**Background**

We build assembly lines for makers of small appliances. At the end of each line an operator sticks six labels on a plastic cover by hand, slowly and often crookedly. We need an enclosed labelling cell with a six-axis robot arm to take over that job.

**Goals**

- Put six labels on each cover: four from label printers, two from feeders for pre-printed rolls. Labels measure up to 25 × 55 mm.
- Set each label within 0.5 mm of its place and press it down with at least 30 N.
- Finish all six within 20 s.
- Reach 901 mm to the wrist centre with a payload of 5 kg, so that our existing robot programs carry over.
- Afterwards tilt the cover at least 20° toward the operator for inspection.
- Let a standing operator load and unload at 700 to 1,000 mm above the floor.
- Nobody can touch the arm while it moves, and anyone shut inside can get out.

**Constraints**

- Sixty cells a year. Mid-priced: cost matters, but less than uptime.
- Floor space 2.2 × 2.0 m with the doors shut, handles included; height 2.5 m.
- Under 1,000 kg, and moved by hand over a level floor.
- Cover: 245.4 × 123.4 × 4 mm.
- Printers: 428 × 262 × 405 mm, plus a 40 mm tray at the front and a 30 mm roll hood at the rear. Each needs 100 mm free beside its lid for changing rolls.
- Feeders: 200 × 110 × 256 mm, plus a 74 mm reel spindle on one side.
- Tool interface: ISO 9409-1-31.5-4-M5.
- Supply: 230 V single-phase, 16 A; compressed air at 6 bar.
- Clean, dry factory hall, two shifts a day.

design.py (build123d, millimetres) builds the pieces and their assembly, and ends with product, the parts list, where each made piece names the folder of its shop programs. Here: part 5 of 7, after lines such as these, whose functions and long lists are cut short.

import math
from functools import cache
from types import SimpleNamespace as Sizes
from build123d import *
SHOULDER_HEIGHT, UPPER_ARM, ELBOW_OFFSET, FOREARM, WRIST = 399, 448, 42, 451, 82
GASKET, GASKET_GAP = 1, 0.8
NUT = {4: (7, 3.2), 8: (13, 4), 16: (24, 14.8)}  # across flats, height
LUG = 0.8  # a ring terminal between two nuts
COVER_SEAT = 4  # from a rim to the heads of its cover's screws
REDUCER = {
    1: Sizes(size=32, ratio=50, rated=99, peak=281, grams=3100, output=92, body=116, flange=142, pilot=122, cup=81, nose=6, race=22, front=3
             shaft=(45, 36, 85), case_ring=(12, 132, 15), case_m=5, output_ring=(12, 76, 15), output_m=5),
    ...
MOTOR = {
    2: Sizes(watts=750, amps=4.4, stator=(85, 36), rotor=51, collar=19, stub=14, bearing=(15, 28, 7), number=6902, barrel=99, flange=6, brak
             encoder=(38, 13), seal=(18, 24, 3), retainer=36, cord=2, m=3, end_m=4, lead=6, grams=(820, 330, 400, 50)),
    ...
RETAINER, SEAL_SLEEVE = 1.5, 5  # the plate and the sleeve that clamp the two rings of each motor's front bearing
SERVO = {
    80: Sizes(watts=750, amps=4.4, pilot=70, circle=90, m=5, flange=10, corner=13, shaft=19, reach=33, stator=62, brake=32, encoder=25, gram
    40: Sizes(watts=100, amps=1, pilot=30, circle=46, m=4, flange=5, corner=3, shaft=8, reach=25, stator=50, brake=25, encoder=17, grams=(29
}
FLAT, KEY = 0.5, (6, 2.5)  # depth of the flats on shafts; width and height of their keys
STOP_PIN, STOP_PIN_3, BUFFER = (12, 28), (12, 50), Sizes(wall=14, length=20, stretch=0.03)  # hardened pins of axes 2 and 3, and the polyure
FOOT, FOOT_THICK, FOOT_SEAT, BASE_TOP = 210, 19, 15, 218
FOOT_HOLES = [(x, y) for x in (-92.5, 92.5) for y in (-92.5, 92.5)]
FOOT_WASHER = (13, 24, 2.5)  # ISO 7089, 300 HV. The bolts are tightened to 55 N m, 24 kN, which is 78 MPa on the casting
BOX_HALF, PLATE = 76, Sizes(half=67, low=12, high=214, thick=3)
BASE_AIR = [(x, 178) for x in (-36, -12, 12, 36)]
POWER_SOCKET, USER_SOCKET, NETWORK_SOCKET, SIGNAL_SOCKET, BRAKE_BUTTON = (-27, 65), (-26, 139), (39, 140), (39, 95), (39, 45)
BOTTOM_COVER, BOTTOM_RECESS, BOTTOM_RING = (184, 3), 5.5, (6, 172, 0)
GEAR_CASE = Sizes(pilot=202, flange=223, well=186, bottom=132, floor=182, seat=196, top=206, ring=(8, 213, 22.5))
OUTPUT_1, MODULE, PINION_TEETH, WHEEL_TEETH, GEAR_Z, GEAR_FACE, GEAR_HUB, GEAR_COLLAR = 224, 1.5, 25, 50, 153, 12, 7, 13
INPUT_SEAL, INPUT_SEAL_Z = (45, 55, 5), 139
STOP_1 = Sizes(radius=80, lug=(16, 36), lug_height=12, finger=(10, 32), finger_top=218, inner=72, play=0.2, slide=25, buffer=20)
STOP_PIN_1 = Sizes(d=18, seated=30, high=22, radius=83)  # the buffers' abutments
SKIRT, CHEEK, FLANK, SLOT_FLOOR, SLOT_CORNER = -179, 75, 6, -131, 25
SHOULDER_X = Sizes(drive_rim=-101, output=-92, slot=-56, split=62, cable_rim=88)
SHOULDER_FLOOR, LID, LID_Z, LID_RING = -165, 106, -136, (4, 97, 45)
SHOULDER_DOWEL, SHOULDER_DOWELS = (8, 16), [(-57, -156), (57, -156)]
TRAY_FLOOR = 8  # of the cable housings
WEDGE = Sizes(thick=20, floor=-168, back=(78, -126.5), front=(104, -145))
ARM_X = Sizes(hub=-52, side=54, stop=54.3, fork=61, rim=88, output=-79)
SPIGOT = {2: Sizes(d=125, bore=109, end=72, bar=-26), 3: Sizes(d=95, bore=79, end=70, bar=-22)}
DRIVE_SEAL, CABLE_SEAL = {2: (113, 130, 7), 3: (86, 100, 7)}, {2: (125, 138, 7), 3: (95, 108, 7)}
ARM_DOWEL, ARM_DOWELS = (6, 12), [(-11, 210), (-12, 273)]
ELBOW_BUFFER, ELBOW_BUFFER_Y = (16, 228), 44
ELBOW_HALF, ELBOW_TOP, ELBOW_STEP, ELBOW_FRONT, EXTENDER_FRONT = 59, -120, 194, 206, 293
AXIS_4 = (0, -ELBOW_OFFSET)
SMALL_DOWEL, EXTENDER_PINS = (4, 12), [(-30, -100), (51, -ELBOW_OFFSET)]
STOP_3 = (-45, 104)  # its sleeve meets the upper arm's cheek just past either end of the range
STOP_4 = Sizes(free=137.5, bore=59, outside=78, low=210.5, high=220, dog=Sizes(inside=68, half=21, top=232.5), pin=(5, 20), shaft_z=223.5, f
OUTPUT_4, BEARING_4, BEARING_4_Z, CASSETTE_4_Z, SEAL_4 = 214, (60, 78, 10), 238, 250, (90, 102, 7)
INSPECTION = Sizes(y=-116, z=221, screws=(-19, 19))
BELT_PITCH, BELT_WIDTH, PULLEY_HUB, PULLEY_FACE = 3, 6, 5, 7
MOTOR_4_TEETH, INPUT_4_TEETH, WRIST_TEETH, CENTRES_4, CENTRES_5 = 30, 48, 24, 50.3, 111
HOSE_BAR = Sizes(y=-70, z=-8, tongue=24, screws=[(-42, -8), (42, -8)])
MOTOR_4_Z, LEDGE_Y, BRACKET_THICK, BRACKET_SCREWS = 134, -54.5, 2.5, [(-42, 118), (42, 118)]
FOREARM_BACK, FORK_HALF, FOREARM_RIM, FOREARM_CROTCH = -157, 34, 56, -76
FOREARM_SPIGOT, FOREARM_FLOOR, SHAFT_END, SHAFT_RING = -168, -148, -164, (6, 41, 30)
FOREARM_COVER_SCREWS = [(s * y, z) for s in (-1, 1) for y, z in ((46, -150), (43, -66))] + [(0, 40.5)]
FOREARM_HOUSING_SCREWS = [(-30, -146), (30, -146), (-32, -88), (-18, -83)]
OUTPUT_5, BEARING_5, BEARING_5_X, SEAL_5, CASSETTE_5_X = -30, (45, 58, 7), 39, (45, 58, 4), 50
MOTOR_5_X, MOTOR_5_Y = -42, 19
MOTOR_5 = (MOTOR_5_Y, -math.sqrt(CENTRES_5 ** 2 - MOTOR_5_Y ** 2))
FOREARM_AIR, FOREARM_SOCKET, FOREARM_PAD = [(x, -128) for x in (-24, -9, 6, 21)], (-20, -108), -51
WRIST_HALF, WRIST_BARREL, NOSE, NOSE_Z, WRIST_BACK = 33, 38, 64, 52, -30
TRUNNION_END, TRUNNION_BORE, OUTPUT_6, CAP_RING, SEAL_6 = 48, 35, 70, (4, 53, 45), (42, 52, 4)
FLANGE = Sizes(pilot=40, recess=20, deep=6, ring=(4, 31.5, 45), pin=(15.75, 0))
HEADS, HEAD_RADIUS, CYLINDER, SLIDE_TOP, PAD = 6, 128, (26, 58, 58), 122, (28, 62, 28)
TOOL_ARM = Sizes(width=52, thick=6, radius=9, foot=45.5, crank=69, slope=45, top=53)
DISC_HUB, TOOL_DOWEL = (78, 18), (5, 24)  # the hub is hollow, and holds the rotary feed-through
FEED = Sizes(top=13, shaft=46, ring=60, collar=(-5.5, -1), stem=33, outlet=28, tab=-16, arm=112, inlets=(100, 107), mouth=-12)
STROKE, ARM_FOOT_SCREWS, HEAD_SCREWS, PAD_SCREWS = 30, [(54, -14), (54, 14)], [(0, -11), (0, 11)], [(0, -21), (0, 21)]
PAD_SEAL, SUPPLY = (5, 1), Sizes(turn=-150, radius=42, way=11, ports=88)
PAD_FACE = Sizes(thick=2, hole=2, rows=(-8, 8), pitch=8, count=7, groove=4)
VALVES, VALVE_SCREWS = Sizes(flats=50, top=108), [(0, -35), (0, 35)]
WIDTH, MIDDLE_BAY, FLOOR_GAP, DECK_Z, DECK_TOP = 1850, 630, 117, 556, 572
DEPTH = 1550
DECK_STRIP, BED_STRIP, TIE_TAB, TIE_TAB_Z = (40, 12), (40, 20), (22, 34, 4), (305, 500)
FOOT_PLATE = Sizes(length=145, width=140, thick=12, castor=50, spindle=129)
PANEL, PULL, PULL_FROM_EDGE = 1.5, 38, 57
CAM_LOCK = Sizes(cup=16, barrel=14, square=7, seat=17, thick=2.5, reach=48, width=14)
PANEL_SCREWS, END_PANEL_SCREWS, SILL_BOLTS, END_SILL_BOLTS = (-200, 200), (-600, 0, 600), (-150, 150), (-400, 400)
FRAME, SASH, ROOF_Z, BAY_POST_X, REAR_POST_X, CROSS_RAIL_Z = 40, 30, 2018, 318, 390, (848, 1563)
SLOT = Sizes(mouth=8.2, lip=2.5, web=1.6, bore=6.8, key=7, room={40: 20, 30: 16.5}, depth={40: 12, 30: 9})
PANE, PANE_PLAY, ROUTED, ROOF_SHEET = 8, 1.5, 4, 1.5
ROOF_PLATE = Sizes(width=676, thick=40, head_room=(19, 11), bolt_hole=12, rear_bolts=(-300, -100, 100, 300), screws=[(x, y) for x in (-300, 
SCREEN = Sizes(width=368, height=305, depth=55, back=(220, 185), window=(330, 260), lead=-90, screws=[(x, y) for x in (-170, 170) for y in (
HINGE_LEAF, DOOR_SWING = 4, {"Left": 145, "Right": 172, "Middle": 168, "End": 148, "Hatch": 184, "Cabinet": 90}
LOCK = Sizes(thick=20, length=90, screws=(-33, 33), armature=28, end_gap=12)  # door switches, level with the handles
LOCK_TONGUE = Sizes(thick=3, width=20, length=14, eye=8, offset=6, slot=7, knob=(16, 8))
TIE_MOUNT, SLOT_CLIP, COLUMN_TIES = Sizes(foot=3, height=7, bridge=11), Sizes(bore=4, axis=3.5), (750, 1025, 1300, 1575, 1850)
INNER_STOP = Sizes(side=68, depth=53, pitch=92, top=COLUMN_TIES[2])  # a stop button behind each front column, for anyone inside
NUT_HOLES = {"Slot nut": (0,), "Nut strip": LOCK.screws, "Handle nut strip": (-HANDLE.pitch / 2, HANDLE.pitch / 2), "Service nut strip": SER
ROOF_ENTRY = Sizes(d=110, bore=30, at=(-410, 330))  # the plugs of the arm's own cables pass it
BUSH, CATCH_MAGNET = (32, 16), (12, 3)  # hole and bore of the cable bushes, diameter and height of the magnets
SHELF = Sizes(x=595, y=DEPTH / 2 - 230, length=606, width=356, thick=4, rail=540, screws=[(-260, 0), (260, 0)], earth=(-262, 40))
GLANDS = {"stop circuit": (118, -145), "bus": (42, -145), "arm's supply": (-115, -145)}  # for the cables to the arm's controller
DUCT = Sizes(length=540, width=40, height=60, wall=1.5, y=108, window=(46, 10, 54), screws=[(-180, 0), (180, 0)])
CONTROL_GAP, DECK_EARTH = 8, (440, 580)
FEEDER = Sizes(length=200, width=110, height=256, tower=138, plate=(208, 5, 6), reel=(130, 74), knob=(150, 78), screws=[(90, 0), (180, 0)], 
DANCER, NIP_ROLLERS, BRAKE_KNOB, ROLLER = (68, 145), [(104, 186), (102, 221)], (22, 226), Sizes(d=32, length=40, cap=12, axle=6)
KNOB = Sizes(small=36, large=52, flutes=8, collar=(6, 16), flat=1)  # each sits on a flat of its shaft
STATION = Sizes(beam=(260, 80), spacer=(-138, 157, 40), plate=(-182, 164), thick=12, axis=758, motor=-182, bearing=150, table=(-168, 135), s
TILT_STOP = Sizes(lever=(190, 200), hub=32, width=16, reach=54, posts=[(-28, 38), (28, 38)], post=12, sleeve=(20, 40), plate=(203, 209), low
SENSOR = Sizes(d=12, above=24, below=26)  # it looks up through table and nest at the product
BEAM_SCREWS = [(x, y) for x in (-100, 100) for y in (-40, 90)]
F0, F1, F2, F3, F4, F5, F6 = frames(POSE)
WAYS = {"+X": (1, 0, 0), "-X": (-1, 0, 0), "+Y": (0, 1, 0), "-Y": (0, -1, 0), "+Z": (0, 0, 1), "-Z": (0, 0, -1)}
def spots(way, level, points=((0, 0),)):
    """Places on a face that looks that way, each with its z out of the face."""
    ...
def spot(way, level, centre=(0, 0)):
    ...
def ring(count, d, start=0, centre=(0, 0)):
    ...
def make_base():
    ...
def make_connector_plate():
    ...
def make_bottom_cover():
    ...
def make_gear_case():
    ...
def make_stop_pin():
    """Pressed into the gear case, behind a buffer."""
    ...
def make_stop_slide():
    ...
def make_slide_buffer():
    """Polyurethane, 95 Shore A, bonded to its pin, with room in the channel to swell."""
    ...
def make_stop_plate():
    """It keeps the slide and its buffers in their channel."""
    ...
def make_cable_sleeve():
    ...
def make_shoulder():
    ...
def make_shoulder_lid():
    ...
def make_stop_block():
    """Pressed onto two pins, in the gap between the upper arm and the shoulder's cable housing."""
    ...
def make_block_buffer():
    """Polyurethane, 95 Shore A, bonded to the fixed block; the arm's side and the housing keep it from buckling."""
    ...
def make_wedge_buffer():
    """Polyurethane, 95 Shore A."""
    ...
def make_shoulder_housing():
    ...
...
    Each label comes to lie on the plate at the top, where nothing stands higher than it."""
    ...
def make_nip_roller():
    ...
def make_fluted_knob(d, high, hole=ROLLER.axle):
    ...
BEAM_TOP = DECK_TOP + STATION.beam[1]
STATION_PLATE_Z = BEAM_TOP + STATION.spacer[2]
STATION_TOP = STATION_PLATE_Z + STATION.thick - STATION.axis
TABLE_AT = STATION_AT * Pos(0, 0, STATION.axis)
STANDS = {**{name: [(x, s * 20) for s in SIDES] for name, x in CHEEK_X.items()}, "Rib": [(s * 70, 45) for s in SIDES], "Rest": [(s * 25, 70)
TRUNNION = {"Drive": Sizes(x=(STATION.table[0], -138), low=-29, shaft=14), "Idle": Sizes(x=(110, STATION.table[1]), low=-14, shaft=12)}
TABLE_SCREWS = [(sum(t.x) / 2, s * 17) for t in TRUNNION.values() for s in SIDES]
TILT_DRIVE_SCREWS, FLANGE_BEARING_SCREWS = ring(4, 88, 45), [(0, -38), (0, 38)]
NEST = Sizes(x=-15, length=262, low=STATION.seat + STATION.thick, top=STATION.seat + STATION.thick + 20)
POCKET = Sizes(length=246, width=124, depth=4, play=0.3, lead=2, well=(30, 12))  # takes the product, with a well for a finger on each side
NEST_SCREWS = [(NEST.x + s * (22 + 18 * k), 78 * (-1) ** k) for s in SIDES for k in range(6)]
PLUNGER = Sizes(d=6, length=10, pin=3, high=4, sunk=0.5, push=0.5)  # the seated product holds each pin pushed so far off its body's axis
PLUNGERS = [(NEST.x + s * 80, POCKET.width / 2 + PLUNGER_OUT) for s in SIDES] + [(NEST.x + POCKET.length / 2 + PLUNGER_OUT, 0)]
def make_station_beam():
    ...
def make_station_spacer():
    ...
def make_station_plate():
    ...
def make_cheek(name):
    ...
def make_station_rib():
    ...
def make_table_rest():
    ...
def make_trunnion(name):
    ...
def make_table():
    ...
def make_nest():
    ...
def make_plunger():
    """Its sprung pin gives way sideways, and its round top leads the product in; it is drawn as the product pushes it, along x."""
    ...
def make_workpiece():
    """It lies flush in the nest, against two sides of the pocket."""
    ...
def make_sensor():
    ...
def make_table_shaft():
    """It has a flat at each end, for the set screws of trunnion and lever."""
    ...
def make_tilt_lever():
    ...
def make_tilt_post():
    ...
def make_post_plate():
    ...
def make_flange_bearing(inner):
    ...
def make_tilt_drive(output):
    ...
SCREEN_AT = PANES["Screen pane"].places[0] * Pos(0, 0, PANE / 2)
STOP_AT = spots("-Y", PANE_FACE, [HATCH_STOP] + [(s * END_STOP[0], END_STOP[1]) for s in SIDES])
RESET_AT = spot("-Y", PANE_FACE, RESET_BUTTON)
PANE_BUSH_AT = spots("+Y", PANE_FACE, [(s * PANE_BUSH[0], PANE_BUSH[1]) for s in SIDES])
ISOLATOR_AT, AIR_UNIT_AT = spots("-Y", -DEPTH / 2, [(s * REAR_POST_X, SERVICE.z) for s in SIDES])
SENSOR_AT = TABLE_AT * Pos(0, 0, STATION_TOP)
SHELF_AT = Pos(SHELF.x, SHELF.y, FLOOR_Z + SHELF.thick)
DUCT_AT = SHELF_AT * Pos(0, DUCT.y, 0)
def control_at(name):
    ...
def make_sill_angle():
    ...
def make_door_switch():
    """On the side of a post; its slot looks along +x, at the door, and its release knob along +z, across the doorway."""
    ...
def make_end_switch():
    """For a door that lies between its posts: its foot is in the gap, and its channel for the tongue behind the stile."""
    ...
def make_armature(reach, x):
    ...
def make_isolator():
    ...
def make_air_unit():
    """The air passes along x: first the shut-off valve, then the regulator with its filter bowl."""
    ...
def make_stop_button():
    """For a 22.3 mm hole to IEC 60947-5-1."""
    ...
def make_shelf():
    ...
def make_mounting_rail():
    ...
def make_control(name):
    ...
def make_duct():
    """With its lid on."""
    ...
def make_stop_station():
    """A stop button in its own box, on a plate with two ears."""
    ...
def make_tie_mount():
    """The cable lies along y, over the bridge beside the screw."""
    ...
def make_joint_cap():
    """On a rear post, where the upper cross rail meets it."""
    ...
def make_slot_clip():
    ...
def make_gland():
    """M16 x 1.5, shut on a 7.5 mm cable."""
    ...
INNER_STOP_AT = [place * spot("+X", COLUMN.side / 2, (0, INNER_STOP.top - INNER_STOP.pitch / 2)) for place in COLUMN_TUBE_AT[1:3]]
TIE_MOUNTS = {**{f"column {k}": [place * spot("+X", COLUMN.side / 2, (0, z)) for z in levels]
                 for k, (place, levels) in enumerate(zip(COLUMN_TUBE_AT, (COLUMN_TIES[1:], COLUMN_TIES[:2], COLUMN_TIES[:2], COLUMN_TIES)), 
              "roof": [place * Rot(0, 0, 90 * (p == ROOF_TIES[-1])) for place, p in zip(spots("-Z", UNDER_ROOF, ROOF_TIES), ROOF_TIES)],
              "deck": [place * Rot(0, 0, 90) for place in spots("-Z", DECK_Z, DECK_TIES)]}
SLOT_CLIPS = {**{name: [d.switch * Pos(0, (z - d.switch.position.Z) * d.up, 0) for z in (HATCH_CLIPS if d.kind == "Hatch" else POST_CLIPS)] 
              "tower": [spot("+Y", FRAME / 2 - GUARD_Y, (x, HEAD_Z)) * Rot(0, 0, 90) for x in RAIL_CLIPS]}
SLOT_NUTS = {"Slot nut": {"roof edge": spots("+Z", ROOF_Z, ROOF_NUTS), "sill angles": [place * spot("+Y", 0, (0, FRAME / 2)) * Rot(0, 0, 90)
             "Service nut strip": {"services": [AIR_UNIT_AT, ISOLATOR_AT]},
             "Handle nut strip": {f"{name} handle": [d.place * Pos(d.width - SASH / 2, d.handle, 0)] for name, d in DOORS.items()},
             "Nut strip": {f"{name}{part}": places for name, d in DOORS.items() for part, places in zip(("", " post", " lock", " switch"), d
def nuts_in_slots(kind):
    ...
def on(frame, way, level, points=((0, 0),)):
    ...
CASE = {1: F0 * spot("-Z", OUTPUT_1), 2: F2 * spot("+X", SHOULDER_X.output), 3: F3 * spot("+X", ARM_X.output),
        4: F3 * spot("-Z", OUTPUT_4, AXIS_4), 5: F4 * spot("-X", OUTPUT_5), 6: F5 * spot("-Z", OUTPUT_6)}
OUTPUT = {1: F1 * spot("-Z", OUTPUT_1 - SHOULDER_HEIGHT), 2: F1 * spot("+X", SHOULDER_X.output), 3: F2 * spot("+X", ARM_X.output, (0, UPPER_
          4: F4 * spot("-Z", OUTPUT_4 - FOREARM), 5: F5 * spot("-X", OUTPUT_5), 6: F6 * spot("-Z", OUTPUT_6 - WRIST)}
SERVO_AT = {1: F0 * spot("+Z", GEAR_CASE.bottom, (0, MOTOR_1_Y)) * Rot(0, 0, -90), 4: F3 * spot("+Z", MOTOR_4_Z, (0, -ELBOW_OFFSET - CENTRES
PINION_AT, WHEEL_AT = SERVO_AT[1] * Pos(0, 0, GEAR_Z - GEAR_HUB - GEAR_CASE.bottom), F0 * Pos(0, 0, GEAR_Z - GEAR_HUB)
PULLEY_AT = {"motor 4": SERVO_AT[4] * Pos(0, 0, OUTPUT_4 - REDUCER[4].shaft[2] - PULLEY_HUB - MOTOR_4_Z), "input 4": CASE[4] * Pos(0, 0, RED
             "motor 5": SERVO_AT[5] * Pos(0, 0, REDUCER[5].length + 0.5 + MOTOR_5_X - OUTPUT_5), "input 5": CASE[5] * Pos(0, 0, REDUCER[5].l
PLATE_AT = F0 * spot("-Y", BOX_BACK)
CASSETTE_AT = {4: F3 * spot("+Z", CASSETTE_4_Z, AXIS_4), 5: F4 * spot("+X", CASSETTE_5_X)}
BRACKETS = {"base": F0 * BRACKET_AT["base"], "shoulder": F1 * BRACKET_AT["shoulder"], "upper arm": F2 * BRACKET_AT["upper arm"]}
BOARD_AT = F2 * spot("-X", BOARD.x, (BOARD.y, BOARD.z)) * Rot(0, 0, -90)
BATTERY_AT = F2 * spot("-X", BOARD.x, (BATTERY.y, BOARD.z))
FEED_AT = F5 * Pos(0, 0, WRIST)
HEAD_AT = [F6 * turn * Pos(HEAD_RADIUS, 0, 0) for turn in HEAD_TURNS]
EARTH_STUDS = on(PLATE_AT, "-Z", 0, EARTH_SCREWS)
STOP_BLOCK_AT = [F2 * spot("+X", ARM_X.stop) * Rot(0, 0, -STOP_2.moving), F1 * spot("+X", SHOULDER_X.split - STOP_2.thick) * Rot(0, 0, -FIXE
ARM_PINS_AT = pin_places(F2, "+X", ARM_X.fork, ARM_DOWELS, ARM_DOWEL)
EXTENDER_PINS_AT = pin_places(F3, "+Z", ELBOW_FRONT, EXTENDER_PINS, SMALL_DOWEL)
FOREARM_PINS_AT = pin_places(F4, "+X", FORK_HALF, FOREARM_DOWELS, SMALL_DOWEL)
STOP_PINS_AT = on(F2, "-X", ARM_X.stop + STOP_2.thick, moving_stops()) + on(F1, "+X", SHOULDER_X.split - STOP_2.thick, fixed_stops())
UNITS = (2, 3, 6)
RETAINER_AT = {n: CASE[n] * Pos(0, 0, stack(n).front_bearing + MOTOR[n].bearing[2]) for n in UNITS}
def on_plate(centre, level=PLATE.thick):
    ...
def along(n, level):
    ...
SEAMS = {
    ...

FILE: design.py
    **{f"{name} pulley": ("Set screw", 3, length, on(PULLEY_AT[name], "+X", shaft / 2 - FLAT + length, [(0, PULLEY_HUB / 2)]))
       for name, shaft, length in (("motor 4", SERVO[40].shaft, 6), ("input 4", REDUCER[4].shaft[0], 6), ("motor 5", SERVO[40].shaft, 6), ("input 5", REDUCER[5].shaft[0], 4))},
    "forearm": ("Screw", 5, 25, on(F4, "+Z", FOREARM_FLOOR, ring(*SHAFT_RING))),
    "forearm housing": ("Screw", 4, 16, on(F4, "+X", FORK_HALF + TRAY_FLOOR, FOREARM_HOUSING_SCREWS)),
    "belt cover": ("Button screw", 3, 10, on(F4, "-X", -FOREARM_RIM - COVER_SEAT, FOREARM_COVER_SCREWS)),
    "forearm cable cover": ("Button screw", 3, 10, on(F4, "+X", FOREARM_RIM + COVER_SEAT, FOREARM_COVER_SCREWS)),
    "wrist cap": ("Screw", 3, 10, on(F5, "-Z", WRIST_BACK - COVER_SEAT, ring(*CAP_RING))),
    "tool": ("Screw", 5, 25, on(F6, "+Z", DISC_HUB[1], ring(*FLANGE.ring))),
    **{f"feed-through {way}": ("Button screw", 3, 5, on(FEED_AT, way, sum(WAYS[way]) * (NOSE / 2 + 1), [(0, FEED.tab)])) for way in ("+Y", "-Y")},
    "tool arms": ("Screw", 4, 10, [place for turn in HEAD_TURNS for place in on(F6 * turn, "-Z", 4, ARM_FOOT_SCREWS)]),
    "cylinders": ("Button screw", 4, 12, [place for head in HEAD_AT for place in on(head, "-Z", TOOL_ARM.top - TOOL_ARM.thick, HEAD_SCREWS)]),
    **{f"pad {k}": ("Screw", 4, 12, on(head, "+Z", SLIDE_TOP + 6, PAD_SCREWS)) for k, head in enumerate(HEAD_AT, 1)},
    "valve block": ("Screw", 4, 10, on(F6, "+Z", DISC_HUB[1] + 4, VALVE_SCREWS)),
    **{f"{name}-{k}": ("Button screw", 4, 8, on(place, "+Z", PANEL, panel_holes(p))) for name, p in PANELS.items() for k, place in enumerate(p.places, 1)},
    **{f"{name}-{k} {way}": ("Button screw", 8, 20, on(place, way, (p.length / 2 + SLOT.lip) * sum(WAYS[way])))
       for name, p in PROFILES.items() if len(p.ends) == 2 for k, place in enumerate(p.places, 1) for way in p.ends},
    **{name: (*(("Sunk screw", 6, 10) if name.endswith("lock") else ("Button screw", 6, 12)),
              [place * Pos(0, y, ROOF_SHEET if name == "roof edge" else HINGE_LEAF) for place in places for y in NUT_HOLES[kind]])
       for kind, table in SLOT_NUTS.items() for name, places in table.items()},
    **{f"cam {k}": ("Button screw", 4, 5, on(place * PULL_AT, "-Z", -CAM_LOCK.seat - CAM_LOCK.thick)) for k, place in enumerate(CABINET_DOOR_AT, 1)},
    "column feet": ("Screw", 10, 50, spots("+Z", COLUMN_FOOT, COLUMN_BOLTS)),
    "column caps": ("Screw", 10, 50, spots("+Z", ROOF_Z - ROOF_PLATE.head_room[1], CAP_BOLTS)),
    "deck": ("Button screw", 8, 65, spots("+Z", DECK_TOP + FRAME, DECK_BOLTS)),
    "under deck": ("Screw", 6, 25, spots("-Z", DECK_Z, DECK_SCREWS)),
    "middle rail": ("Button screw", 8, 20, spots("+Y", GUARD_Y - FRAME / 2 + SLOT.lip, [(x, HEAD_Z) for x in SILL_BOLTS])),
    "roof plate front": ("Button screw", 8, 60, spots("+Y", DEPTH / 2, [(s * BAY_POST_X, HEAD_Z) for s in SIDES])),
    "roof plate rear": ("Button screw", 8, 60, spots("-Y", -DEPTH / 2, [(x, HEAD_Z) for x in ROOF_PLATE.rear_bolts])),
    "foot": ("Screw", 12, 120, on(F0, "+Z", FOOT_SEAT + FOOT_WASHER[2], FOOT_HOLES)),
    "roof": ("Button screw", 6, 12, spots("+Z", ROOF_Z + ROOF_SHEET, ROOF_PLATE.screws)),
    "angle feet": ("Screw", 6, 16, spots("+Z", DECK_TOP + HINGE_LEAF, ANGLE_SCREWS)),
    "mounting rail": ("Button screw", 4, 6, on(SHELF_AT, "+Z", 1, SHELF.screws)),
    "duct": ("Button screw", 4, 6, on(DUCT_AT, "+Z", DUCT.wall, DUCT.screws)),
    **{name: ("Button screw", 4, 8, spots("+Z", FLOOR_Z + PANEL, floor_screws(name))) for name in FLOORS},
    **{f"{name} ties": ("Button screw", 4, 10, [place * Pos(0, 0, TIE_MOUNT.foot) for place in places]) for name, places in TIE_MOUNTS.items()},
    "inner stops": ("Button screw", 4, 10, [place * Pos(0, s * INNER_STOP.pitch / 2, TIE_MOUNT.foot) for place in INNER_STOP_AT for s in SIDES]),
    "frame earth": ("Button screw", 4, 6, on(SHELF_AT, "+Z", LUG, [SHELF.earth])),
    "deck earth": ("Button screw", 4, 10, spots("-Z", DECK_Z - LUG, [DECK_EARTH])),

    "screen": ("Button screw", 5, 14, on(SCREEN_AT, "-Z", -PANE, SCREEN.screws)),
    "station plate": ("Screw", 6, 65, on(TABLE_AT, "+Z", STATION_TOP, BEAM_SCREWS)),
    "stands": ("Screw", 6, 25, on(STATION_AT, "-Z", STATION_PLATE_Z, sum(STANDS.values(), []))),
    "tilt drive": ("Screw", 6, 20, on(TABLE_AT, "-X", STATION.motor - 12, TILT_DRIVE_SCREWS)),
    "flange bearing": ("Screw", 6, 20, on(TABLE_AT, "+X", STATION.bearing + 12, FLANGE_BEARING_SCREWS)),
    "table": ("Screw", 6, 25, on(TABLE_AT, "+Z", NEST.low, TABLE_SCREWS)),
    "nest": ("Button screw", 4, 30, on(TABLE_AT, "+Z", NEST.top, NEST_SCREWS)),
    "trunnions": ("Set screw", 6, 16, [TABLE_AT * spot("+Y", t.shaft / 2 - FLAT + 16, (sum(t.x) / 2, 0)) for t in TRUNNION.values()]),
    "tilt lever": ("Set screw", 6, 10, on(TABLE_AT, "+Y", TRUNNION["Idle"].shaft / 2 - FLAT + 10, [(sum(TILT_STOP.lever) / 2, 0)])),
    "tilt posts": ("Screw", 6, 70, on(TABLE_AT, "+X", TILT_STOP.plate[1], TILT_STOP.posts)),
}


def screws(*size):
    """All copies of one kind of screw."""
    return [place * make_screw(*size) for *kind, places in SEAMS.values() if tuple(kind) == size for place in places]


def screw_names(seam):
    names = list(SEAMS)
    kind, m, length, places = SEAMS[seam]
    first = sum(len(SEAMS[name][3]) for name in names[:names.index(seam)] if SEAMS[name][:3] == (kind, m, length))
    return [f"{kind} M{m}x{length}-{first + k + 1}" for k in range(len(places))]


if __name__ == "__main__":
    assembly = Compound(children=[
        F0 * make_base(),  # Base-1
        F0 * Pos(0, 0, BOTTOM_RECESS - BOTTOM_COVER[1]) * make_bottom_cover(),  # Bottom cover-1
        PLATE_AT * make_connector_plate(),  # Connector plate-1
        on_plate(POWER_SOCKET) * make_power_socket(),  # Power socket-1
        on_plate(USER_SOCKET) * make_user_socket(),  # User socket-1
        on_plate(NETWORK_SOCKET) * make_round_socket(22, 38, 26, 6),  # Network socket-1
        on_plate(SIGNAL_SOCKET) * make_round_socket(22, 31, 24, 0),  # Signal socket-1
        on_plate(BRAKE_BUTTON) * make_button(),  # Brake button-1
        on_plate(USER_SOCKET, -5) * make_nut(32, 38, 5),  # Panel nut M32-1
        *[on_plate(centre, -4) * make_nut(22, 27, 4) for centre in (NETWORK_SOCKET, SIGNAL_SOCKET, BRAKE_BUTTON)],  # Panel nut M22
        *[place * make_air_union() for place in on(PLATE_AT, "+Z", PLATE.thick, BASE_AIR) + on(F4, "-Y", FOREARM_PAD, FOREARM_AIR)],  # Air union
        *[on_plate(centre, -NUT[8][1]) * make_nut(8, *NUT[8]) for centre in BASE_AIR],  # Union nut
        *[place * Pos(0, 0, z) * make_nut(4, *NUT[4]) for z in (0, NUT[4][1] + LUG) for place in EARTH_STUDS],  # Earth nut
        F0 * make_gear_case(),  # Gear case-1
        F0 * Pos(0, 0, INPUT_SEAL_Z) * make_lip_seal(*INPUT_SEAL),  # Input seal-1
        F0 * Pos(0, 0, BASE_TOP) * make_face_seal(),  # A1 seal-1
        *[place * make_stop_pin() for place in on(F0, "+Z", GEAR_CASE.floor, ring(2, 2 * STOP_PIN_1.radius))],  # A1 stop pin
        *[F0 * Pos(0, 0, GEAR_CASE.floor) * place * make_slide_buffer() for place in (Pos(), Pos(0, 0, STOP_1.buffer) * Rot(0, 180, 0))],  # A1 buffer
        F0 * Pos(0, 0, GEAR_CASE.floor) * make_stop_slide(),  # A1 stop slide-1
        F0 * spot("-Z", STOP_1.finger_top, (0, STOP_1.radius)) * make_dowel(*STOP_1.finger),  # A1 finger pin-1
        F0 * Pos(0, 0, GEAR_CASE.top) * make_stop_plate(),  # A1 stop plate-1
        F1 * Pos(0, -STOP_1.radius, SKIRT - STOP_1.lug_height) * make_dowel(*STOP_1.lug),  # A1 striker pin-1
        PINION_AT * make_gear(PINION_TEETH, SERVO[80].shaft),  # Pinion-1
        WHEEL_AT * make_gear(WHEEL_TEETH, REDUCER[1].shaft[0]),  # Gear wheel-1
        F1 * Pos(0, 0, OUTPUT_1 - SHOULDER_HEIGHT) * make_cable_sleeve(),  # Cable sleeve-1
        SERVO_AT[1] * make_servo_stator(80),  # A1 motor stator-1
        SERVO_AT[1] * make_servo_rotor(80),  # A1 motor rotor-1
        SERVO_AT[1] * make_servo_brake(80),  # A1 motor brake-1
        SERVO_AT[1] * make_servo_encoder(80),  # A1 motor encoder-1
        *[SERVO_AT[n] * make_servo_stator(40) for n in (4, 5)],  # Wrist motor stator
        *[SERVO_AT[n] * make_servo_rotor(40) for n in (4, 5)],  # Wrist motor rotor
        *[SERVO_AT[n] * make_servo_brake(40) for n in (4, 5)],  # Wrist motor brake
        *[SERVO_AT[n] * make_servo_encoder(40) for n in (4, 5)],  # Wrist motor encoder
        CASE[1] * make_reducer_case(1),  # A1 reducer case-1
        CASE[1] * make_crossed_rollers(1),  # A1 crossed rollers-1
        OUTPUT[1] * make_flexspline(1),  # A1 flexspline-1
        CASE[1] * make_wave_generator(1),  # A1 wave generator-1
        CASE[2] * make_reducer_case(2),  # A2 reducer case-1
        CASE[2] * make_crossed_rollers(2),  # A2 crossed rollers-1
        OUTPUT[2] * make_flexspline(2),  # A2 flexspline-1
        CASE[2] * make_wave_generator(2),  # A2 wave generator-1
        CASE[2] * make_motor_housing(2),  # A2 motor housing-1
        RETAINER_AT[2] * make_retainer(2),  # A2 bearing retainer-1
        along(2, stack(2).front_bearing - SEAL_SLEEVE) * make_seal_sleeve(2),  # A2 seal sleeve-1
        CASE[2] * make_stator(2),  # A2 stator-1
        CASE[2] * make_rotor(2),  # A2 rotor-1
        CASE[2] * make_rotor_shaft(2),  # A2 rotor shaft-1
        CASE[2] * make_end_shield(2),  # A2 end shield-1
        CASE[2] * make_brake(2),  # A2 brake-1
        CASE[2] * make_brake_disc(2),  # A2 brake disc-1
        CASE[2] * make_encoder(2),  # A2 encoder-1
        CASE[2] * make_encoder_rotor(2),  # A2 encoder rotor-1
        CASE[2] * spot("-Z", stack(2).front_bearing - 0.5) * make_lip_seal(*MOTOR[2].seal),  # A2 motor seal-1
        along(2, stack(2).rear_bearing + MOTOR[2].bearing[2]) * make_wave_washer(2),  # A2 wave washer-1
        *[along(2, z) * make_race(*MOTOR[2].bearing, False) for z in (stack(2).front_bearing, stack(2).rear_bearing)],  # A2 motor bearing inner
        *[along(2, z) * make_race(*MOTOR[2].bearing, True) for z in (stack(2).front_bearing, stack(2).rear_bearing)],  # A2 motor bearing outer
        along(2, REDUCER[2].length - 0.4 * MOTOR[2].cord) * make_o_ring(*o_ring_size(2)),  # A2 O ring-1
        CASE[3] * make_reducer_case(3),  # A3 reducer case-1
        CASE[3] * make_crossed_rollers(3),  # A3 crossed rollers-1
        OUTPUT[3] * make_flexspline(3),  # A3 flexspline-1
        CASE[3] * make_wave_generator(3),  # A3 wave generator-1
        CASE[3] * make_motor_housing(3),  # A3 motor housing-1
        RETAINER_AT[3] * make_retainer(3),  # A3 bearing retainer-1
        along(3, stack(3).front_bearing - SEAL_SLEEVE) * make_seal_sleeve(3),  # A3 seal sleeve-1
        CASE[3] * make_stator(3),  # A3 stator-1
        CASE[3] * make_rotor(3),  # A3 rotor-1
        CASE[3] * make_rotor_shaft(3),  # A3 rotor shaft-1
        CASE[3] * make_end_shield(3),  # A3 end shield-1
        CASE[3] * make_brake(3),  # A3 brake-1
        CASE[3] * make_brake_disc(3),  # A3 brake disc-1
        CASE[3] * make_encoder(3),  # A3 encoder-1
        CASE[3] * make_encoder_rotor(3),  # A3 encoder rotor-1
        CASE[3] * spot("-Z", stack(3).front_bearing - 0.5) * make_lip_seal(*MOTOR[3].seal),  # A3 motor seal-1
        along(3, stack(3).rear_bearing + MOTOR[3].bearing[2]) * make_wave_washer(3),  # A3 wave washer-1
        *[along(3, z) * make_race(*MOTOR[3].bearing, False) for z in (stack(3).front_bearing, stack(3).rear_bearing)],  # A3 motor bearing inner
        *[along(3, z) * make_race(*MOTOR[3].bearing, True) for z in (stack(3).front_bearing, stack(3).rear_bearing)],  # A3 motor bearing outer
        along(3, REDUCER[3].length - 0.4 * MOTOR[3].cord) * make_o_ring(*o_ring_size(3)),  # A3 O ring-1
        CASE[4] * make_reducer_case(4),  # A4 reducer case-1
        CASE[4] * make_crossed_rollers(4),  # A4 crossed rollers-1
        OUTPUT[4] * make_flexspline(4),  # A4 flexspline-1
        CASE[4] * make_wave_generator(4),  # A4 wave generator-1
        CASE[5] * make_reducer_case(5),  # A5 reducer case-1
        CASE[5] * make_crossed_rollers(5),  # A5 crossed rollers-1
        OUTPUT[5] * make_flexspline(5),  # A5 flexspline-1
        CASE[5] * make_wave_generator(5),  # A5 wave generator-1
        CASE[6] * make_reducer_case(6),  # A6 reducer case-1
        CASE[6] * make_crossed_rollers(6),  # A6 crossed rollers-1
        OUTPUT[6] * make_flexspline(6),  # A6 flexspline-1
        CASE[6] * make_wave_generator(6),  # A6 wave generator-1
        CASE[6] * make_motor_housing(6),  # A6 motor housing-1
        RETAINER_AT[6] * make_retainer(6),  # A6 bearing retainer-1
        along(6, stack(6).front_bearing - SEAL_SLEEVE) * make_seal_sleeve(6),  # A6 seal sleeve-1
        CASE[6] * make_stator(6),  # A6 stator-1
        CASE[6] * make_rotor(6),  # A6 rotor-1
        CASE[6] * make_rotor_shaft(6),  # A6 rotor shaft-1
        CASE[6] * make_end_shield(6),  # A6 end shield-1
        CASE[6] * make_brake(6),  # A6 brake-1
        CASE[6] * make_brake_disc(6),  # A6 brake disc-1
        CASE[6] * make_encoder(6),  # A6 encoder-1
        CASE[6] * make_encoder_rotor(6),  # A6 encoder rotor-1
        CASE[6] * spot("-Z", stack(6).front_bearing - 0.5) * make_lip_seal(*MOTOR[6].seal),  # A6 motor seal-1
        along(6, stack(6).rear_bearing + MOTOR[6].bearing[2]) * make_wave_washer(6),  # A6 wave washer-1
        *[along(6, z) * make_race(*MOTOR[6].bearing, False) for z in (stack(6).front_bearing, stack(6).rear_bearing)],  # A6 motor bearing inner
        *[along(6, z) * make_race(*MOTOR[6].bearing, True) for z in (stack(6).front_bearing, stack(6).rear_bearing)],  # A6 motor bearing outer
        along(6, REDUCER[6].length - 0.4 * MOTOR[6].cord) * make_o_ring(*o_ring_size(6)),  # A6 O ring-1
        F1 * make_shoulder(),  # Shoulder-1
        F1 * Pos(0, 0, LID_Z) * make_shoulder_lid(),  # Shoulder lid-1
        F1 * make_shoulder_housing(),  # Shoulder cable housing-1
        F1 * make_shoulder_drive_cover(),  # Shoulder drive cover-1
        F1 * make_shoulder_drive_gasket(),  # Shoulder drive gasket-1
        F1 * make_shoulder_cable_cover(),  # Shoulder cable cover-1
        F1 * make_shoulder_cable_gasket(),  # Shoulder cable gasket-1
        F1 * spot("-X", SHOULDER_X.slot - 3) * make_lip_seal(*DRIVE_SEAL[2]),  # A2 drive seal-1
        F1 * spot("+X", SHOULDER_X.split) * make_sleeved_seal(*CABLE_SEAL[2]),  # A2 cable seal-1
        F2 * spot("+X", ARM_X.side + 1) * make_wear_sleeve(2),  # A2 wear sleeve-1
        *[place * make_cable_bracket() for place in BRACKETS.values()],  # Cable bracket
        F2 * make_upper_arm(),  # Upper arm-1
        F2 * make_arm_housing(),  # Arm cable housing-1
        F2 * make_arm_cover("-X"),  # Arm drive cover-1
        F2 * make_arm_cover("+X"),  # Arm cable cover-1
        *[F2 * Pos(x, 0, 0) * make_arm_gasket() for x in (0, GASKET - 2 * (ARM_X.rim + GASKET_GAP))],  # Arm gasket
        F2 * spot("+X", SPIGOT[2].end) * make_tie_bar(2),  # A2 tie bar-1
        *[place * make_stop_block() for place in STOP_BLOCK_AT],  # A2 stop block
        STOP_BLOCK_AT[1] * make_block_buffer(),  # A2 buffer-1
        *[F1 * Pos(x, 0, 0) * make_wedge_buffer() for x in (-WEDGE.thick, 0)],  # A2 front buffer
        *[place * make_dowel(*STOP_PIN) for place in STOP_PINS_AT],  # Stop pin
        F3 * spot("+X", -ARM_X.fork - BUFFER.length, STOP_3) * make_dowel(*STOP_PIN_3),  # A3 stop pin-1
        F3 * spot("-X", -ARM_X.fork, STOP_3) * make_buffer_sleeve(STOP_PIN_3[0]),  # A3 back buffer-1
        *[place * make_dowel(*SHOULDER_DOWEL) for place in on(F1, "+X", SHOULDER_X.split - SHOULDER_DOWEL[1] / 2, SHOULDER_DOWELS)],  # Shoulder dowel
        ARM_PINS_AT[0] * make_dowel(*ARM_DOWEL),  # Arm dowel-1
        ARM_PINS_AT[1] * make_diamond_pin(*ARM_DOWEL),  # Arm diamond pin-1
        FOREARM_PINS_AT[0] * make_dowel(*SMALL_DOWEL),  # Forearm dowel-1
        FOREARM_PINS_AT[1] * make_diamond_pin(*SMALL_DOWEL),  # Forearm diamond pin-1
        F2 * spot("+Y", ELBOW_BUFFER_Y, ELBOW_BUFFER) * make_buffer(32, 19, 14, 5, 6),  # A3 buffer-1
        F2 * spot("-X", -ARM_X.fork, (0, UPPER_ARM)) * make_lip_seal(*DRIVE_SEAL[3]),  # A3 drive seal-1
        F2 * spot("+X", ARM_X.fork, (0, UPPER_ARM)) * make_sleeved_seal(*CABLE_SEAL[3]),  # A3 cable seal-1
        F3 * spot("+X", ELBOW_HALF + 1) * make_wear_sleeve(3),  # A3 wear sleeve-1
        BOARD_AT * make_board(),  # Interface board-1
        BATTERY_AT * make_battery(),  # Battery-1
        BATTERY_AT * make_battery_clip(),  # Battery clip-1
        F3 * make_elbow_housing(),  # Elbow housing-1
        F3 * make_elbow_cover(),  # Elbow cover-1
        F3 * make_elbow_gasket(),  # Elbow gasket-1
        F3 * spot("+X", SPIGOT[3].end) * make_tie_bar(3),  # A3 tie bar-1
        F3 * make_extender(),  # Extender-1
        EXTENDER_PINS_AT[0] * make_dowel(*SMALL_DOWEL),  # Extender dowel-1
        EXTENDER_PINS_AT[1] * make_diamond_pin(*SMALL_DOWEL),  # Extender diamond pin-1
        F3 * spot("-Y", INSPECTION.y, (0, INSPECTION.z)) * make_inspection_cap(),  # Inspection cap-1
        F3 * spot("-Y", MOTOR_4_FOOT, (0, BRACKET_SCREWS[0][1])) * make_motor_bracket(),  # A4 motor bracket-1
        *[place * make_shim() for place in on(F3, "-Y", LEDGE_Y, BRACKET_SCREWS)],  # A4 belt shim
        F3 * spot("-Y", HOSE_BAR.y, (0, HOSE_BAR.z)) * make_hose_bar(),  # Hose bar-1
        F4 * Pos(0, 0, OUTPUT_4 - FOREARM) * make_hose_sleeve(),  # Hose sleeve-1
        PULLEY_AT["motor 4"] * make_pulley(MOTOR_4_TEETH, SERVO[40].shaft),  # A4 motor pulley-1
        PULLEY_AT["input 4"] * make_pulley(INPUT_4_TEETH, REDUCER[4].shaft[0]),  # A4 input pulley-1
        PULLEY_AT["motor 4"] * Rot(0, 0, 90) * make_belt(MOTOR_4_TEETH, INPUT_4_TEETH, CENTRES_4),  # A4 belt-1
        F4 * Pos(0, 0, OUTPUT_4 - FOREARM) * make_drive_shaft(),  # Drive shaft-1
        F3 * Pos(*AXIS_4) * make_stop_ring(),  # A4 stop ring-1
        F4 * spot("-Y", STOP_4.outside / 2 - 1, (0, STOP_4.shaft_z - FOREARM)) * make_dowel(*STOP_4.pin),  # A4 stop pin-1
        F3 * spot("+Y", STOP_4.dog.inside / 2 - 1 - ELBOW_OFFSET, (0, STOP_4.fixed_z)) * make_dowel(*STOP_4.pin),  # A4 stop pin-2
        F3 * Pos(*AXIS_4, BEARING_4_Z) * make_race(*BEARING_4, False),  # A4 bearing inner-1
        F3 * Pos(*AXIS_4, BEARING_4_Z) * make_race(*BEARING_4, True),  # A4 bearing outer-1
        F3 * spot("-Z", EXTENDER_FRONT - 1, AXIS_4) * make_sleeved_seal(*SEAL_4),  # A4 seal-1
        F4 * spot("-Z", FOREARM_BACK) * make_wear_sleeve(4),  # A4 wear sleeve-1
        CASSETTE_AT[4] * make_cassette(4),  # A4 cassette-1
        F4 * Pos(0, 0, CASSETTE_4_Z - FOREARM) * make_cassette_hub(4),  # A4 cassette hub-1
        F4 * make_forearm(),  # Forearm-1
        F4 * Pos(0, 0, FOREARM_CROTCH) * make_access_plug(),  # Access plug-1
        F4 * spot("-Y", FOREARM_PAD, FOREARM_SOCKET) * make_round_socket(12, 18, 12, 6),  # Forearm socket-1
        F4 * make_forearm_housing(),  # Forearm cable housing-1
        F4 * make_forearm_cover("-X"),  # Belt cover-1
        F4 * make_forearm_cover("+X"),  # Forearm cable cover-1
        *[F4 * Pos(x, 0, 0) * make_forearm_gasket() for x in (0, GASKET - 2 * (FOREARM_RIM + GASKET_GAP))],  # Forearm gasket
        F4 * spot("+X", MOTOR_5_X - BRACKET_THICK, MOTOR_5) * make_motor_plate(),  # A5 motor plate-1
        PULLEY_AT["motor 5"] * make_pulley(WRIST_TEETH, SERVO[40].shaft),  # A5 motor pulley-1
        PULLEY_AT["input 5"] * make_outer_flanged_pulley(WRIST_TEETH, REDUCER[5].shaft[0]),  # A5 input pulley-1
        PULLEY_AT["input 5"] * Rot(0, 0, math.degrees(math.atan2(-MOTOR_5[1], MOTOR_5[0]))) * make_belt(WRIST_TEETH, WRIST_TEETH, CENTRES_5),  # A5 belt-1
        F4 * spot("+X", BEARING_5_X) * make_race(*BEARING_5, False),  # A5 bearing inner-1
        F4 * spot("+X", BEARING_5_X) * make_race(*BEARING_5, True),  # A5 bearing outer-1
        F4 * spot("+X", FORK_HALF + 0.5) * make_sleeved_seal(*SEAL_5),  # A5 seal-1
        F5 * spot("+X", WRIST_HALF) * make_wear_sleeve(5),  # A5 wear sleeve-1
        CASSETTE_AT[5] * make_cassette(5),  # A5 cassette-1
        F5 * spot("+X", CASSETTE_5_X) * make_cassette_hub(5),  # A5 cassette hub-1
        F5 * make_wrist(),  # Wrist-1
        F5 * spot("-Z", WRIST_BACK) * make_wrist_cap(),  # Wrist cap-1
        F5 * Pos(0, 0, NOSE_Z) * make_nose_ring(),  # Nose ring-1
        F5 * spot("-Z", NOSE_Z + 23.5) * make_lip_seal(*SEAL_6),  # A6 seal-1
        F6 * make_tool_flange(),  # Tool flange-1
        F6 * Pos(*FLANGE.pin, DISC_HUB[1] - TOOL_DOWEL[1]) * make_dowel(*TOOL_DOWEL),  # Tool dowel-1
        F6 * make_feed_shaft(),  # Feed-through shaft-1
        FEED_AT * make_feed_ring(),  # Feed-through ring-1
        F6 * make_tool_disc(),  # Tool disc-1
        *[F6 * turn * make_tool_arm() for turn in HEAD_TURNS],  # Tool arm
        *[head * make_cylinder() for head in HEAD_AT],  # Head cylinder
        *[head * make_slide() for head in HEAD_AT],  # Head slide
        *[head * Pos(0, 0, SLIDE_TOP) * make_pad() for head in HEAD_AT],  # Label pad
        *[head * Pos(0, 0, SLIDE_TOP + PAD[2] - PAD_FACE.thick) * make_pad_face() for head in HEAD_AT],  # Pad face
        *[head * Pos(0, 0, SLIDE_TOP + 0.375 * PAD_SEAL[1]) * make_o_ring(*PAD_SEAL) for head in HEAD_AT],  # Pad seal
        F6 * make_valve_block(),  # Valve block-1
        *placed(TUBES, make_tube, "Side post"),  # Side post
        *placed(TUBES, make_tube, "Middle post"),  # Middle post
        *placed(TUBES, make_tube, "Side tube"),  # Side tube
        *placed(TUBES, make_tube, "Middle tube"),  # Middle tube
        *placed(TUBES, make_tube, "End tube"),  # End tube
        *placed(TUBES, make_tube, "Cross tube"),  # Cross tube
        *[place * make_strip(DECK_STRIP, END_SPAN, END_SILL_BOLTS) for place in both(Pos(GUARD_X, 0, DECK_Z) * Rot(0, 0, 90))],  # Deck strip
        *[place * make_strip(BED_STRIP, MIDDLE_BAY, SILL_BOLTS) for place in both(Pos(0, -GUARD_Y, DECK_Z))],  # Bed strip
        *[place * make_tie_tab() for place in TIE_TAB_AT],  # Tie tab
        *[place * make_foot_plate() for place in FOOT_PLATE_AT],  # Foot plate
        *[place * make_castor_fork() for place in CASTOR_AT],  # Castor fork
        *[place * make_castor_wheel() for place in CASTOR_AT],  # Castor wheel
        *[place * Pos(0, 0, FOOT_PLATE.thick - FLOOR_GAP) * make_levelling_foot() for place in SPINDLE_AT],  # Levelling foot
        *placed(PANELS, make_panel, "Rear panel"),  # Rear panel
        *placed(PANELS, make_panel, "Middle panel"),  # Middle panel
        *[place * make_end_panel() for place in PANELS["End panel"].places],  # End panel
        *[place * make_cabinet_door() for place in CABINET_DOOR_AT],  # Cabinet door
        *[place * PULL_AT * make_pull() for place in CABINET_DOOR_AT],  # Flush pull
        *[place * PULL_AT * make_lock_barrel() for place in CABINET_DOOR_AT],  # Lock barrel
        *[place * PULL_AT * make_lock_cam() for place in CABINET_DOOR_AT],  # Lock cam
        *[place * make_hinge("Cabinet", False) for place in CABINET_DOOR_AT],  # Cabinet hinge
        *[place * make_hinge("Cabinet", True) for place in CABINET_DOOR_AT],  # Cabinet hinge leaf

        *[place * Pos(0, 0, FOOT_PLATE.thick) * make_nut(16, *NUT[16]) for place in SPINDLE_AT],  # Lock nut
        *[place * Pos(0, 0, -TIE_TAB[2]) * make_tie_tab() for place in CATCH_AT],  # Catch tab
        *[place * make_magnet(*CATCH_MAGNET) for place in CATCH_AT],  # Catch magnet
        SHELF_AT * make_shelf(),  # Control shelf-1
        SHELF_AT * make_mounting_rail(),  # Mounting rail-1
        control_at("Breaker") * make_control("Breaker"),  # Breaker-1
        control_at("Terminal block") * make_control("Terminal block"),  # Terminal block-1
        control_at("Power supply") * make_control("Power supply"),  # Power supply-1
        control_at("Controller") * make_control("Controller"),  # Controller-1
        control_at("Safety relay") * make_control("Safety relay"),  # Safety relay-1
        control_at("Contactor") * make_control("Contactor"),  # Contactor-1
        *[SHELF_AT * Pos(*p) * make_gland() for p in GLANDS.values()],  # Cable gland
        DUCT_AT * make_duct(),  # Wiring duct-1
        Pos(0, 0, FLOOR_Z) * make_floor("Middle floor"),  # Middle floor-1
        Pos(0, 0, FLOOR_Z) * make_floor("Left floor"),  # Left floor-1
        Pos(0, 0, FLOOR_Z) * make_floor("Right floor"),  # Right floor-1
        *[place * make_tie_mount() for places in TIE_MOUNTS.values() for place in places],  # Tie mount
        *[place * make_slot_clip() for places in SLOT_CLIPS.values() for place in places],  # Slot clip
        *[place * make_joint_cap() for place in spots("+Y", FRAME / 2 - GUARD_Y, [(s * REAR_POST_X, CROSS_RAIL_Z[1]) for s in SIDES])],  # Joint cap
        *[place * make_stop_station() for place in INNER_STOP_AT],  # Inner stop
        Pos(0, 0, DECK_Z) * make_deck(),  # Deck-1
        *[place * make_grommet(BUSH[0], DECK_TOP - DECK_Z - 1, BUSH[1]) for place in spots("+Z", DECK_Z, DECK_LEADS) + spots("-Z", ROOF_Z + ROOF_SHEET, [ROOF_BUSH]) + PANE_BUSH_AT],  # Cable bush
        spot("-Z", ROOF_Z + ROOF_SHEET, ROOF_ENTRY.at) * make_grommet(ROOF_ENTRY.d, 12, ROOF_ENTRY.bore),  # Cable entry-1
        *[place * Pos(0, 0, DECK_Z) * make_column_pad() for place in COLUMN_AT],  # Column pad
        *[place * spot("-Z", DECK_TOP) * make_column_flange() for place in COLUMN_AT],  # Column flange
        *[place * Pos(0, 0, COLUMN_FOOT) * make_column() for place in COLUMN_TUBE_AT],  # Column
        *[place * Pos(0, 0, UNDER_ROOF) * make_column_cap() for place in COLUMN_AT],  # Column cap
        *[place * make_sill_angle() for place in ANGLE_AT],  # Sill angle
        *[d.switch * make_door_switch() for d in DOORS.values() if d.kind != "End"],  # Door switch
        *[d.switch * make_end_switch() for d in DOORS.values() if d.kind == "End"],  # End door switch
        LEFT_DOOR.lock * make_armature(LEFT_DOOR.overlap, LOCK.thick / 2 - LEFT_DOOR.overlap),  # Wide armature-1
        *[d.lock * make_armature(LOCK.armature / 2, LOCK_TONGUE.offset) for d in OTHER_DOORS],  # Door armature
        *[place * make_stop_button() for place in STOP_AT],  # Stop button
        RESET_AT * make_button(),  # Reset button-1
        *[place * Pos(0, 0, -PANE - 4) * make_nut(22, 27, 4) for place in STOP_AT + [RESET_AT]],  # Stop button nut
        ISOLATOR_AT * make_isolator(),  # Main switch-1
        AIR_UNIT_AT * make_air_unit(),  # Air unit-1
        *placed(PROFILES, make_profile, "Corner post"),  # Corner post
        *placed(PROFILES, make_profile, "Bay post"),  # Bay post
        *placed(PROFILES, make_profile, "Bay rail"),  # Bay rail
        *placed(PROFILES, make_profile, "Middle rail"),  # Middle rail
        *placed(PROFILES, make_profile, "End sill"),  # End sill
        *placed(PROFILES, make_profile, "End rail"),  # End rail
        *placed(PROFILES, make_profile, "Rear sill"),  # Rear sill
        *placed(PROFILES, make_profile, "Rear rail"),  # Rear rail
        *placed(PROFILES, make_profile, "Rear post"),  # Rear post
        *placed(PROFILES, make_profile, "Cross rail"),  # Cross rail
        *placed(PROFILES, make_profile, "Door stile"),  # Door stile
        *placed(PROFILES, make_profile, "Middle door stile"),  # Middle door stile
        *placed(PROFILES, make_profile, "Hatch door stile"),  # Hatch door stile
        *placed(PROFILES, make_profile, "End door stile"),  # End door stile
        *placed(PROFILES, make_profile, "Left door rail"),  # Left door rail
        *placed(PROFILES, make_profile, "Right door rail"),  # Right door rail
        *placed(PROFILES, make_profile, "Middle door rail"),  # Middle door rail
        *placed(PROFILES, make_profile, "Hatch door rail"),  # Hatch door rail
        *placed(PROFILES, make_profile, "End door rail"),  # End door rail
        *placed(PANES, make_pane, "Rear pane"),  # Rear pane
        *placed(PANES, make_pane, "Low pane"),  # Low pane
        *placed(PANES, make_pane, "Screen pane"),  # Screen pane
        *placed(PANES, make_pane, "Left door pane"),  # Left door pane
        *placed(PANES, make_pane, "Right door pane"),  # Right door pane
        *placed(PANES, make_pane, "Middle door pane"),  # Middle door pane
        *placed(PANES, make_pane, "Hatch door pane"),  # Hatch door pane
        *placed(PANES, make_pane, "End door pane"),  # End door pane
        *[d.place * Pos(d.width - SASH / 2, d.handle, 0) * make_handle() for d in DOORS.values()],  # Handle
        *[d.place * Pos(0, y, 0) * make_hinge("Door", False) for d in DOORS.values() for y in d.hinges],  # Door hinge
        *[d.place * Pos(0, y, 0) * make_hinge("Door", True) for d in DOORS.values() for y in d.hinges],  # Door hinge leaf
        *nuts_in_slots("Slot nut"),  # Slot nut
        *nuts_in_slots("Nut strip"),  # Nut strip
        *nuts_in_slots("Handle nut strip"),  # Handle nut strip
        *nuts_in_slots("Service nut strip"),  # Service nut strip
        Pos(0, 0, HEAD_Z) * make_roof_plate(),  # Roof plate-1
        *[place * make_pillar() for place in on(F0, "-Z", 0, FOOT_HOLES)],  # Pillar
        *[place * make_ring(*FOOT_WASHER) for place in on(F0, "+Z", FOOT_SEAT, FOOT_HOLES)],  # Foot washer
        Pos(0, 0, ROOF_Z) * make_roof(),  # Roof-1
        Pos(*TOWER, ROOF_Z + ROOF_SHEET) * make_tower(),  # Signal tower-1
        SCREEN_AT * make_screen(),  # Screen-1
        *[place * make_printer(1) for place in RIGHT_HAND_AT],  # Printer
        *[place * make_printer_lid(1) for place in RIGHT_HAND_AT],  # Printer lid
        *[place * make_printer_window(1) for place in RIGHT_HAND_AT],  # Printer window
        *[place * make_printer_hood(1) for place in RIGHT_HAND_AT],  # Printer hood
        LEFT_HAND_AT * make_printer(-1),  # Left-hand printer-1
        LEFT_HAND_AT * make_printer_lid(-1),  # Left-hand printer lid-1
        LEFT_HAND_AT * make_printer_window(-1),  # Left-hand printer window-1
        LEFT_HAND_AT * make_printer_hood(-1),  # Left-hand printer hood-1
        *[place * make_feeder() for place in FEEDER_AT],  # Label feeder
        *[place * on_feeder(NIP_ROLLERS[0]) * make_nip_roller() for place in FEEDER_AT],  # Feeder drive roller
        *[place * on_feeder(NIP_ROLLERS[1]) * make_nip_roller() for place in FEEDER_AT],  # Feeder pinch roller
        *[place * on_feeder(DANCER, ROLLER.length) * make_fluted_knob(KNOB.small, ROLLER.cap) for place in FEEDER_AT],  # Dancer knob
        *[place * on_feeder(BRAKE_KNOB) * make_fluted_knob(KNOB.small, ROLLER.cap) for place in FEEDER_AT],  # Label brake knob
        *[place * on_feeder(FEEDER.reel, 4) * make_fluted_knob(KNOB.small, *KNOB.collar) for place in FEEDER_AT],  # Reel collar
        *[place * spot("+Y", FEEDER.width / 2 + 8, FEEDER.knob) * make_fluted_knob(KNOB.large, ROLLER.cap) for place in FEEDER_AT],  # Reel brake knob
        *[STATION_AT * Pos(0, y, DECK_TOP) * make_station_beam() for _, y in BEAM_SCREWS[:2]],  # Station beam
        *[STATION_AT * Pos(0, y, BEAM_TOP) * make_station_spacer() for _, y in BEAM_SCREWS[:2]],  # Station spacer
        STATION_AT * Pos(0, 0, STATION_PLATE_Z) * make_station_plate(),  # Station plate-1
        TABLE_AT * make_cheek("Motor"),  # Motor cheek-1
        TABLE_AT * make_cheek("Bearing"),  # Bearing cheek-1
        TABLE_AT * make_station_rib(),  # Station rib-1
        TABLE_AT * make_table_rest(),  # Table rest-1
        TABLE_AT * make_trunnion("Drive"),  # Drive trunnion-1
        TABLE_AT * make_trunnion("Idle"),  # Idle trunnion-1
        TABLE_AT * make_table(),  # Table-1
        TABLE_AT * make_nest(),  # Nest-1
        *[place * Rot(0, 0, turn) * make_plunger() for place, turn in zip(on(TABLE_AT, "+Z", NEST.top - POCKET.depth - PLUNGER.sunk, PLUNGERS), (90, 90, 0))],  # Nest plunger
        TABLE_AT * make_workpiece(),  # Workpiece-1
        SENSOR_AT * make_sensor(),  # Part sensor-1
        SENSOR_AT * Pos(0, 0, -STATION.thick - 4) * make_nut(SENSOR.d, 17, 4),  # Sensor nut-1
        TABLE_AT * make_table_shaft(),  # Table shaft-1
        TABLE_AT * make_flange_bearing(False),  # Flange bearing-1
        TABLE_AT * make_flange_bearing(True),  # Flange bearing inner-1
        TABLE_AT * make_tilt_lever(),  # Tilt lever-1
        *[place * make_tilt_post() for place in on(TABLE_AT, "+X", STATION.bearing, TILT_STOP.posts)],  # Tilt post
        *[place * make_ring(TILT_STOP.post * (1 - BUFFER.stretch), *TILT_STOP.sleeve) for place in on(TABLE_AT, "-X", TILT_STOP.plate[0], TILT_STOP.posts)],  # Tilt buffer
        TABLE_AT * make_post_plate(),  # Post plate-1
        TABLE_AT * make_tilt_drive(False),  # Tilt drive-1
        TABLE_AT * make_tilt_drive(True),  # Tilt drive output-1
        *screws("Button screw", 3, 5),  # Button screw M3x5
        *screws("Button screw", 3, 6),  # Button screw M3x6
        *screws("Button screw", 3, 8),  # Button screw M3x8
        *screws("Button screw", 3, 10),  # Button screw M3x10
        *screws("Button screw", 4, 5),  # Button screw M4x5
        *screws("Button screw", 4, 6),  # Button screw M4x6
        *screws("Button screw", 4, 8),  # Button screw M4x8
        *screws("Button screw", 4, 10),  # Button screw M4x10
        *screws("Button screw", 4, 12),  # Button screw M4x12
        *screws("Button screw", 4, 30),  # Button screw M4x30
        *screws("Button screw", 5, 10),  # Button screw M5x10
        *screws("Button screw", 5, 14),  # Button screw M5x14
        *screws("Button screw", 6, 12),  # Button screw M6x12
        *screws("Button screw", 8, 20),  # Button screw M8x20
        *screws("Button screw", 8, 60),  # Button screw M8x60
        *screws("Button screw", 8, 65),  # Button screw M8x65
        *screws("Screw", 2, 6),  # Screw M2x6
        *screws("Screw", 2, 8),  # Screw M2x8
        *screws("Screw", 2, 16),  # Screw M2x16
        *screws("Screw", 3, 8),  # Screw M3x8
        *screws("Screw", 3, 10),  # Screw M3x10
        *screws("Screw", 3, 12),  # Screw M3x12
        *screws("Screw", 3, 20),  # Screw M3x20
        *screws("Screw", 3, 35),  # Screw M3x35
        *screws("Screw", 4, 8),  # Screw M4x8
        *screws("Screw", 4, 10),  # Screw M4x10
        *screws("Screw", 4, 12),  # Screw M4x12
        *screws("Screw", 4, 16),  # Screw M4x16
        *screws("Screw", 5, 16),  # Screw M5x16
        *screws("Screw", 5, 20),  # Screw M5x20
        *screws("Screw", 5, 25),  # Screw M5x25
        *screws("Screw", 5, 60),  # Screw M5x60
        *screws("Screw", 6, 16),  # Screw M6x16
        *screws("Screw", 6, 20),  # Screw M6x20
        *screws("Screw", 6, 25),  # Screw M6x25
        *screws("Screw", 6, 30),  # Screw M6x30
        *screws("Screw", 6, 65),  # Screw M6x65
        *screws("Screw", 6, 70),  # Screw M6x70
        *screws("Screw", 8, 20),  # Screw M8x20
        *screws("Screw", 10, 50),  # Screw M10x50
        *screws("Screw", 12, 120),  # Screw M12x120
        *screws("Set screw", 3, 4),  # Set screw M3x4
        *screws("Set screw", 3, 6),  # Set screw M3x6
        *screws("Set screw", 4, 6),  # Set screw M4x6
        *screws("Set screw", 6, 10),  # Set screw M6x10
        *screws("Set screw", 6, 16),  # Set screw M6x16
        *screws("Sunk screw", 2, 5),  # Sunk screw M2x5
        *screws("Sunk screw", 6, 10),  # Sunk screw M6x10
    ])


# ---------------------------------------------------------------- order of assembly; each step also says which body its copies ride on
def at(frame, x=0, y=0, z=0):
    return [round(c, 3) for c in (frame * Pos(x, y, z)).position]


def toward(frame, way, length=1):
    return [round(c * length, 6) for c in ((frame * Pos(WAYS.get(way, way))).position - frame.position).normalized()]


def copies(name, count, first=1):
    return [f"{name}-{k}" for k in range(first, first + count)]


LINKS = ("frame", "shoulder", "upper arm", "elbow", "forearm", "wrist", "tool")
CARRIER = {1: "frame", 2: "upper arm", 3: "elbow", 4: "elbow", 5: "forearm", 6: "wrist"}
DRIVEN = {1: "shoulder", 2: "shoulder", 3: "upper arm", 4: "forearm", 5: "wrist", 6: "tool"}
SERVO_NAME = {1: "A1 motor {}-1", 4: "Wrist motor {}-1", 5: "Wrist motor {}-2"}
BODIES = {name: [] for name in LINKS}
JOINS = []


def put(body, names, frame=None, way=None, travel=150, join=None):
    """One step; body is one name, or one for each copy, and join is (kind, the copy that it is joined to)."""
    names = [names] if isinstance(names, str) else names
    for name, owner in zip(names, body if isinstance(body, list) else [body] * len(names)):
        if owner:
            BODIES.setdefault(owner, []).append(name)
        if join:
            JOINS.append([name, join[1], join[0]])
    return {"put": names, "from": toward(frame, way), "travel": travel} if way else {"put": names}


def fasten(body, seam, travel=150):
    return put(body, screw_names(seam), SEAMS[seam][3][0], "+Z", travel)


def aside(name, steps, frame, way, travel=200):
    """A group that is built aside, and the step that brings it."""
    return [{"group": name, "steps": steps}, put(None, "@" + name, frame, way, travel)]


def bearing(name, k, shaft, seat, frame, way):
    """Both rings in one step; shaft and seat are (body, copy), and a floating ring has no copy that it is pressed into."""
    rings = [f"{name} inner-{k}", f"{name} outer-{k}"]
    JOINS.extend([race, copy, "press"] for race, (_, copy) in zip(rings, (shaft, seat)) if copy)
    return put([shaft[0], seat[0]], rings, frame, way)


def reducer(n, *way):
    parts = [(CARRIER[n], "reducer case"), (CARRIER[n], "crossed rollers"), (DRIVEN[n], "flexspline")] + ([] if n in UNITS else [(f"input {n}", "wave generator")])
    return put([body for body, _ in parts], [f"A{n} {part}-1" for _, part in parts], *way)


def servo(n):
    return put([CARRIER[n]] * 3 + [f"rotor {n}"], [SERVO_NAME[n].format(part) for part in ("stator", "brake", "encoder", "rotor")])
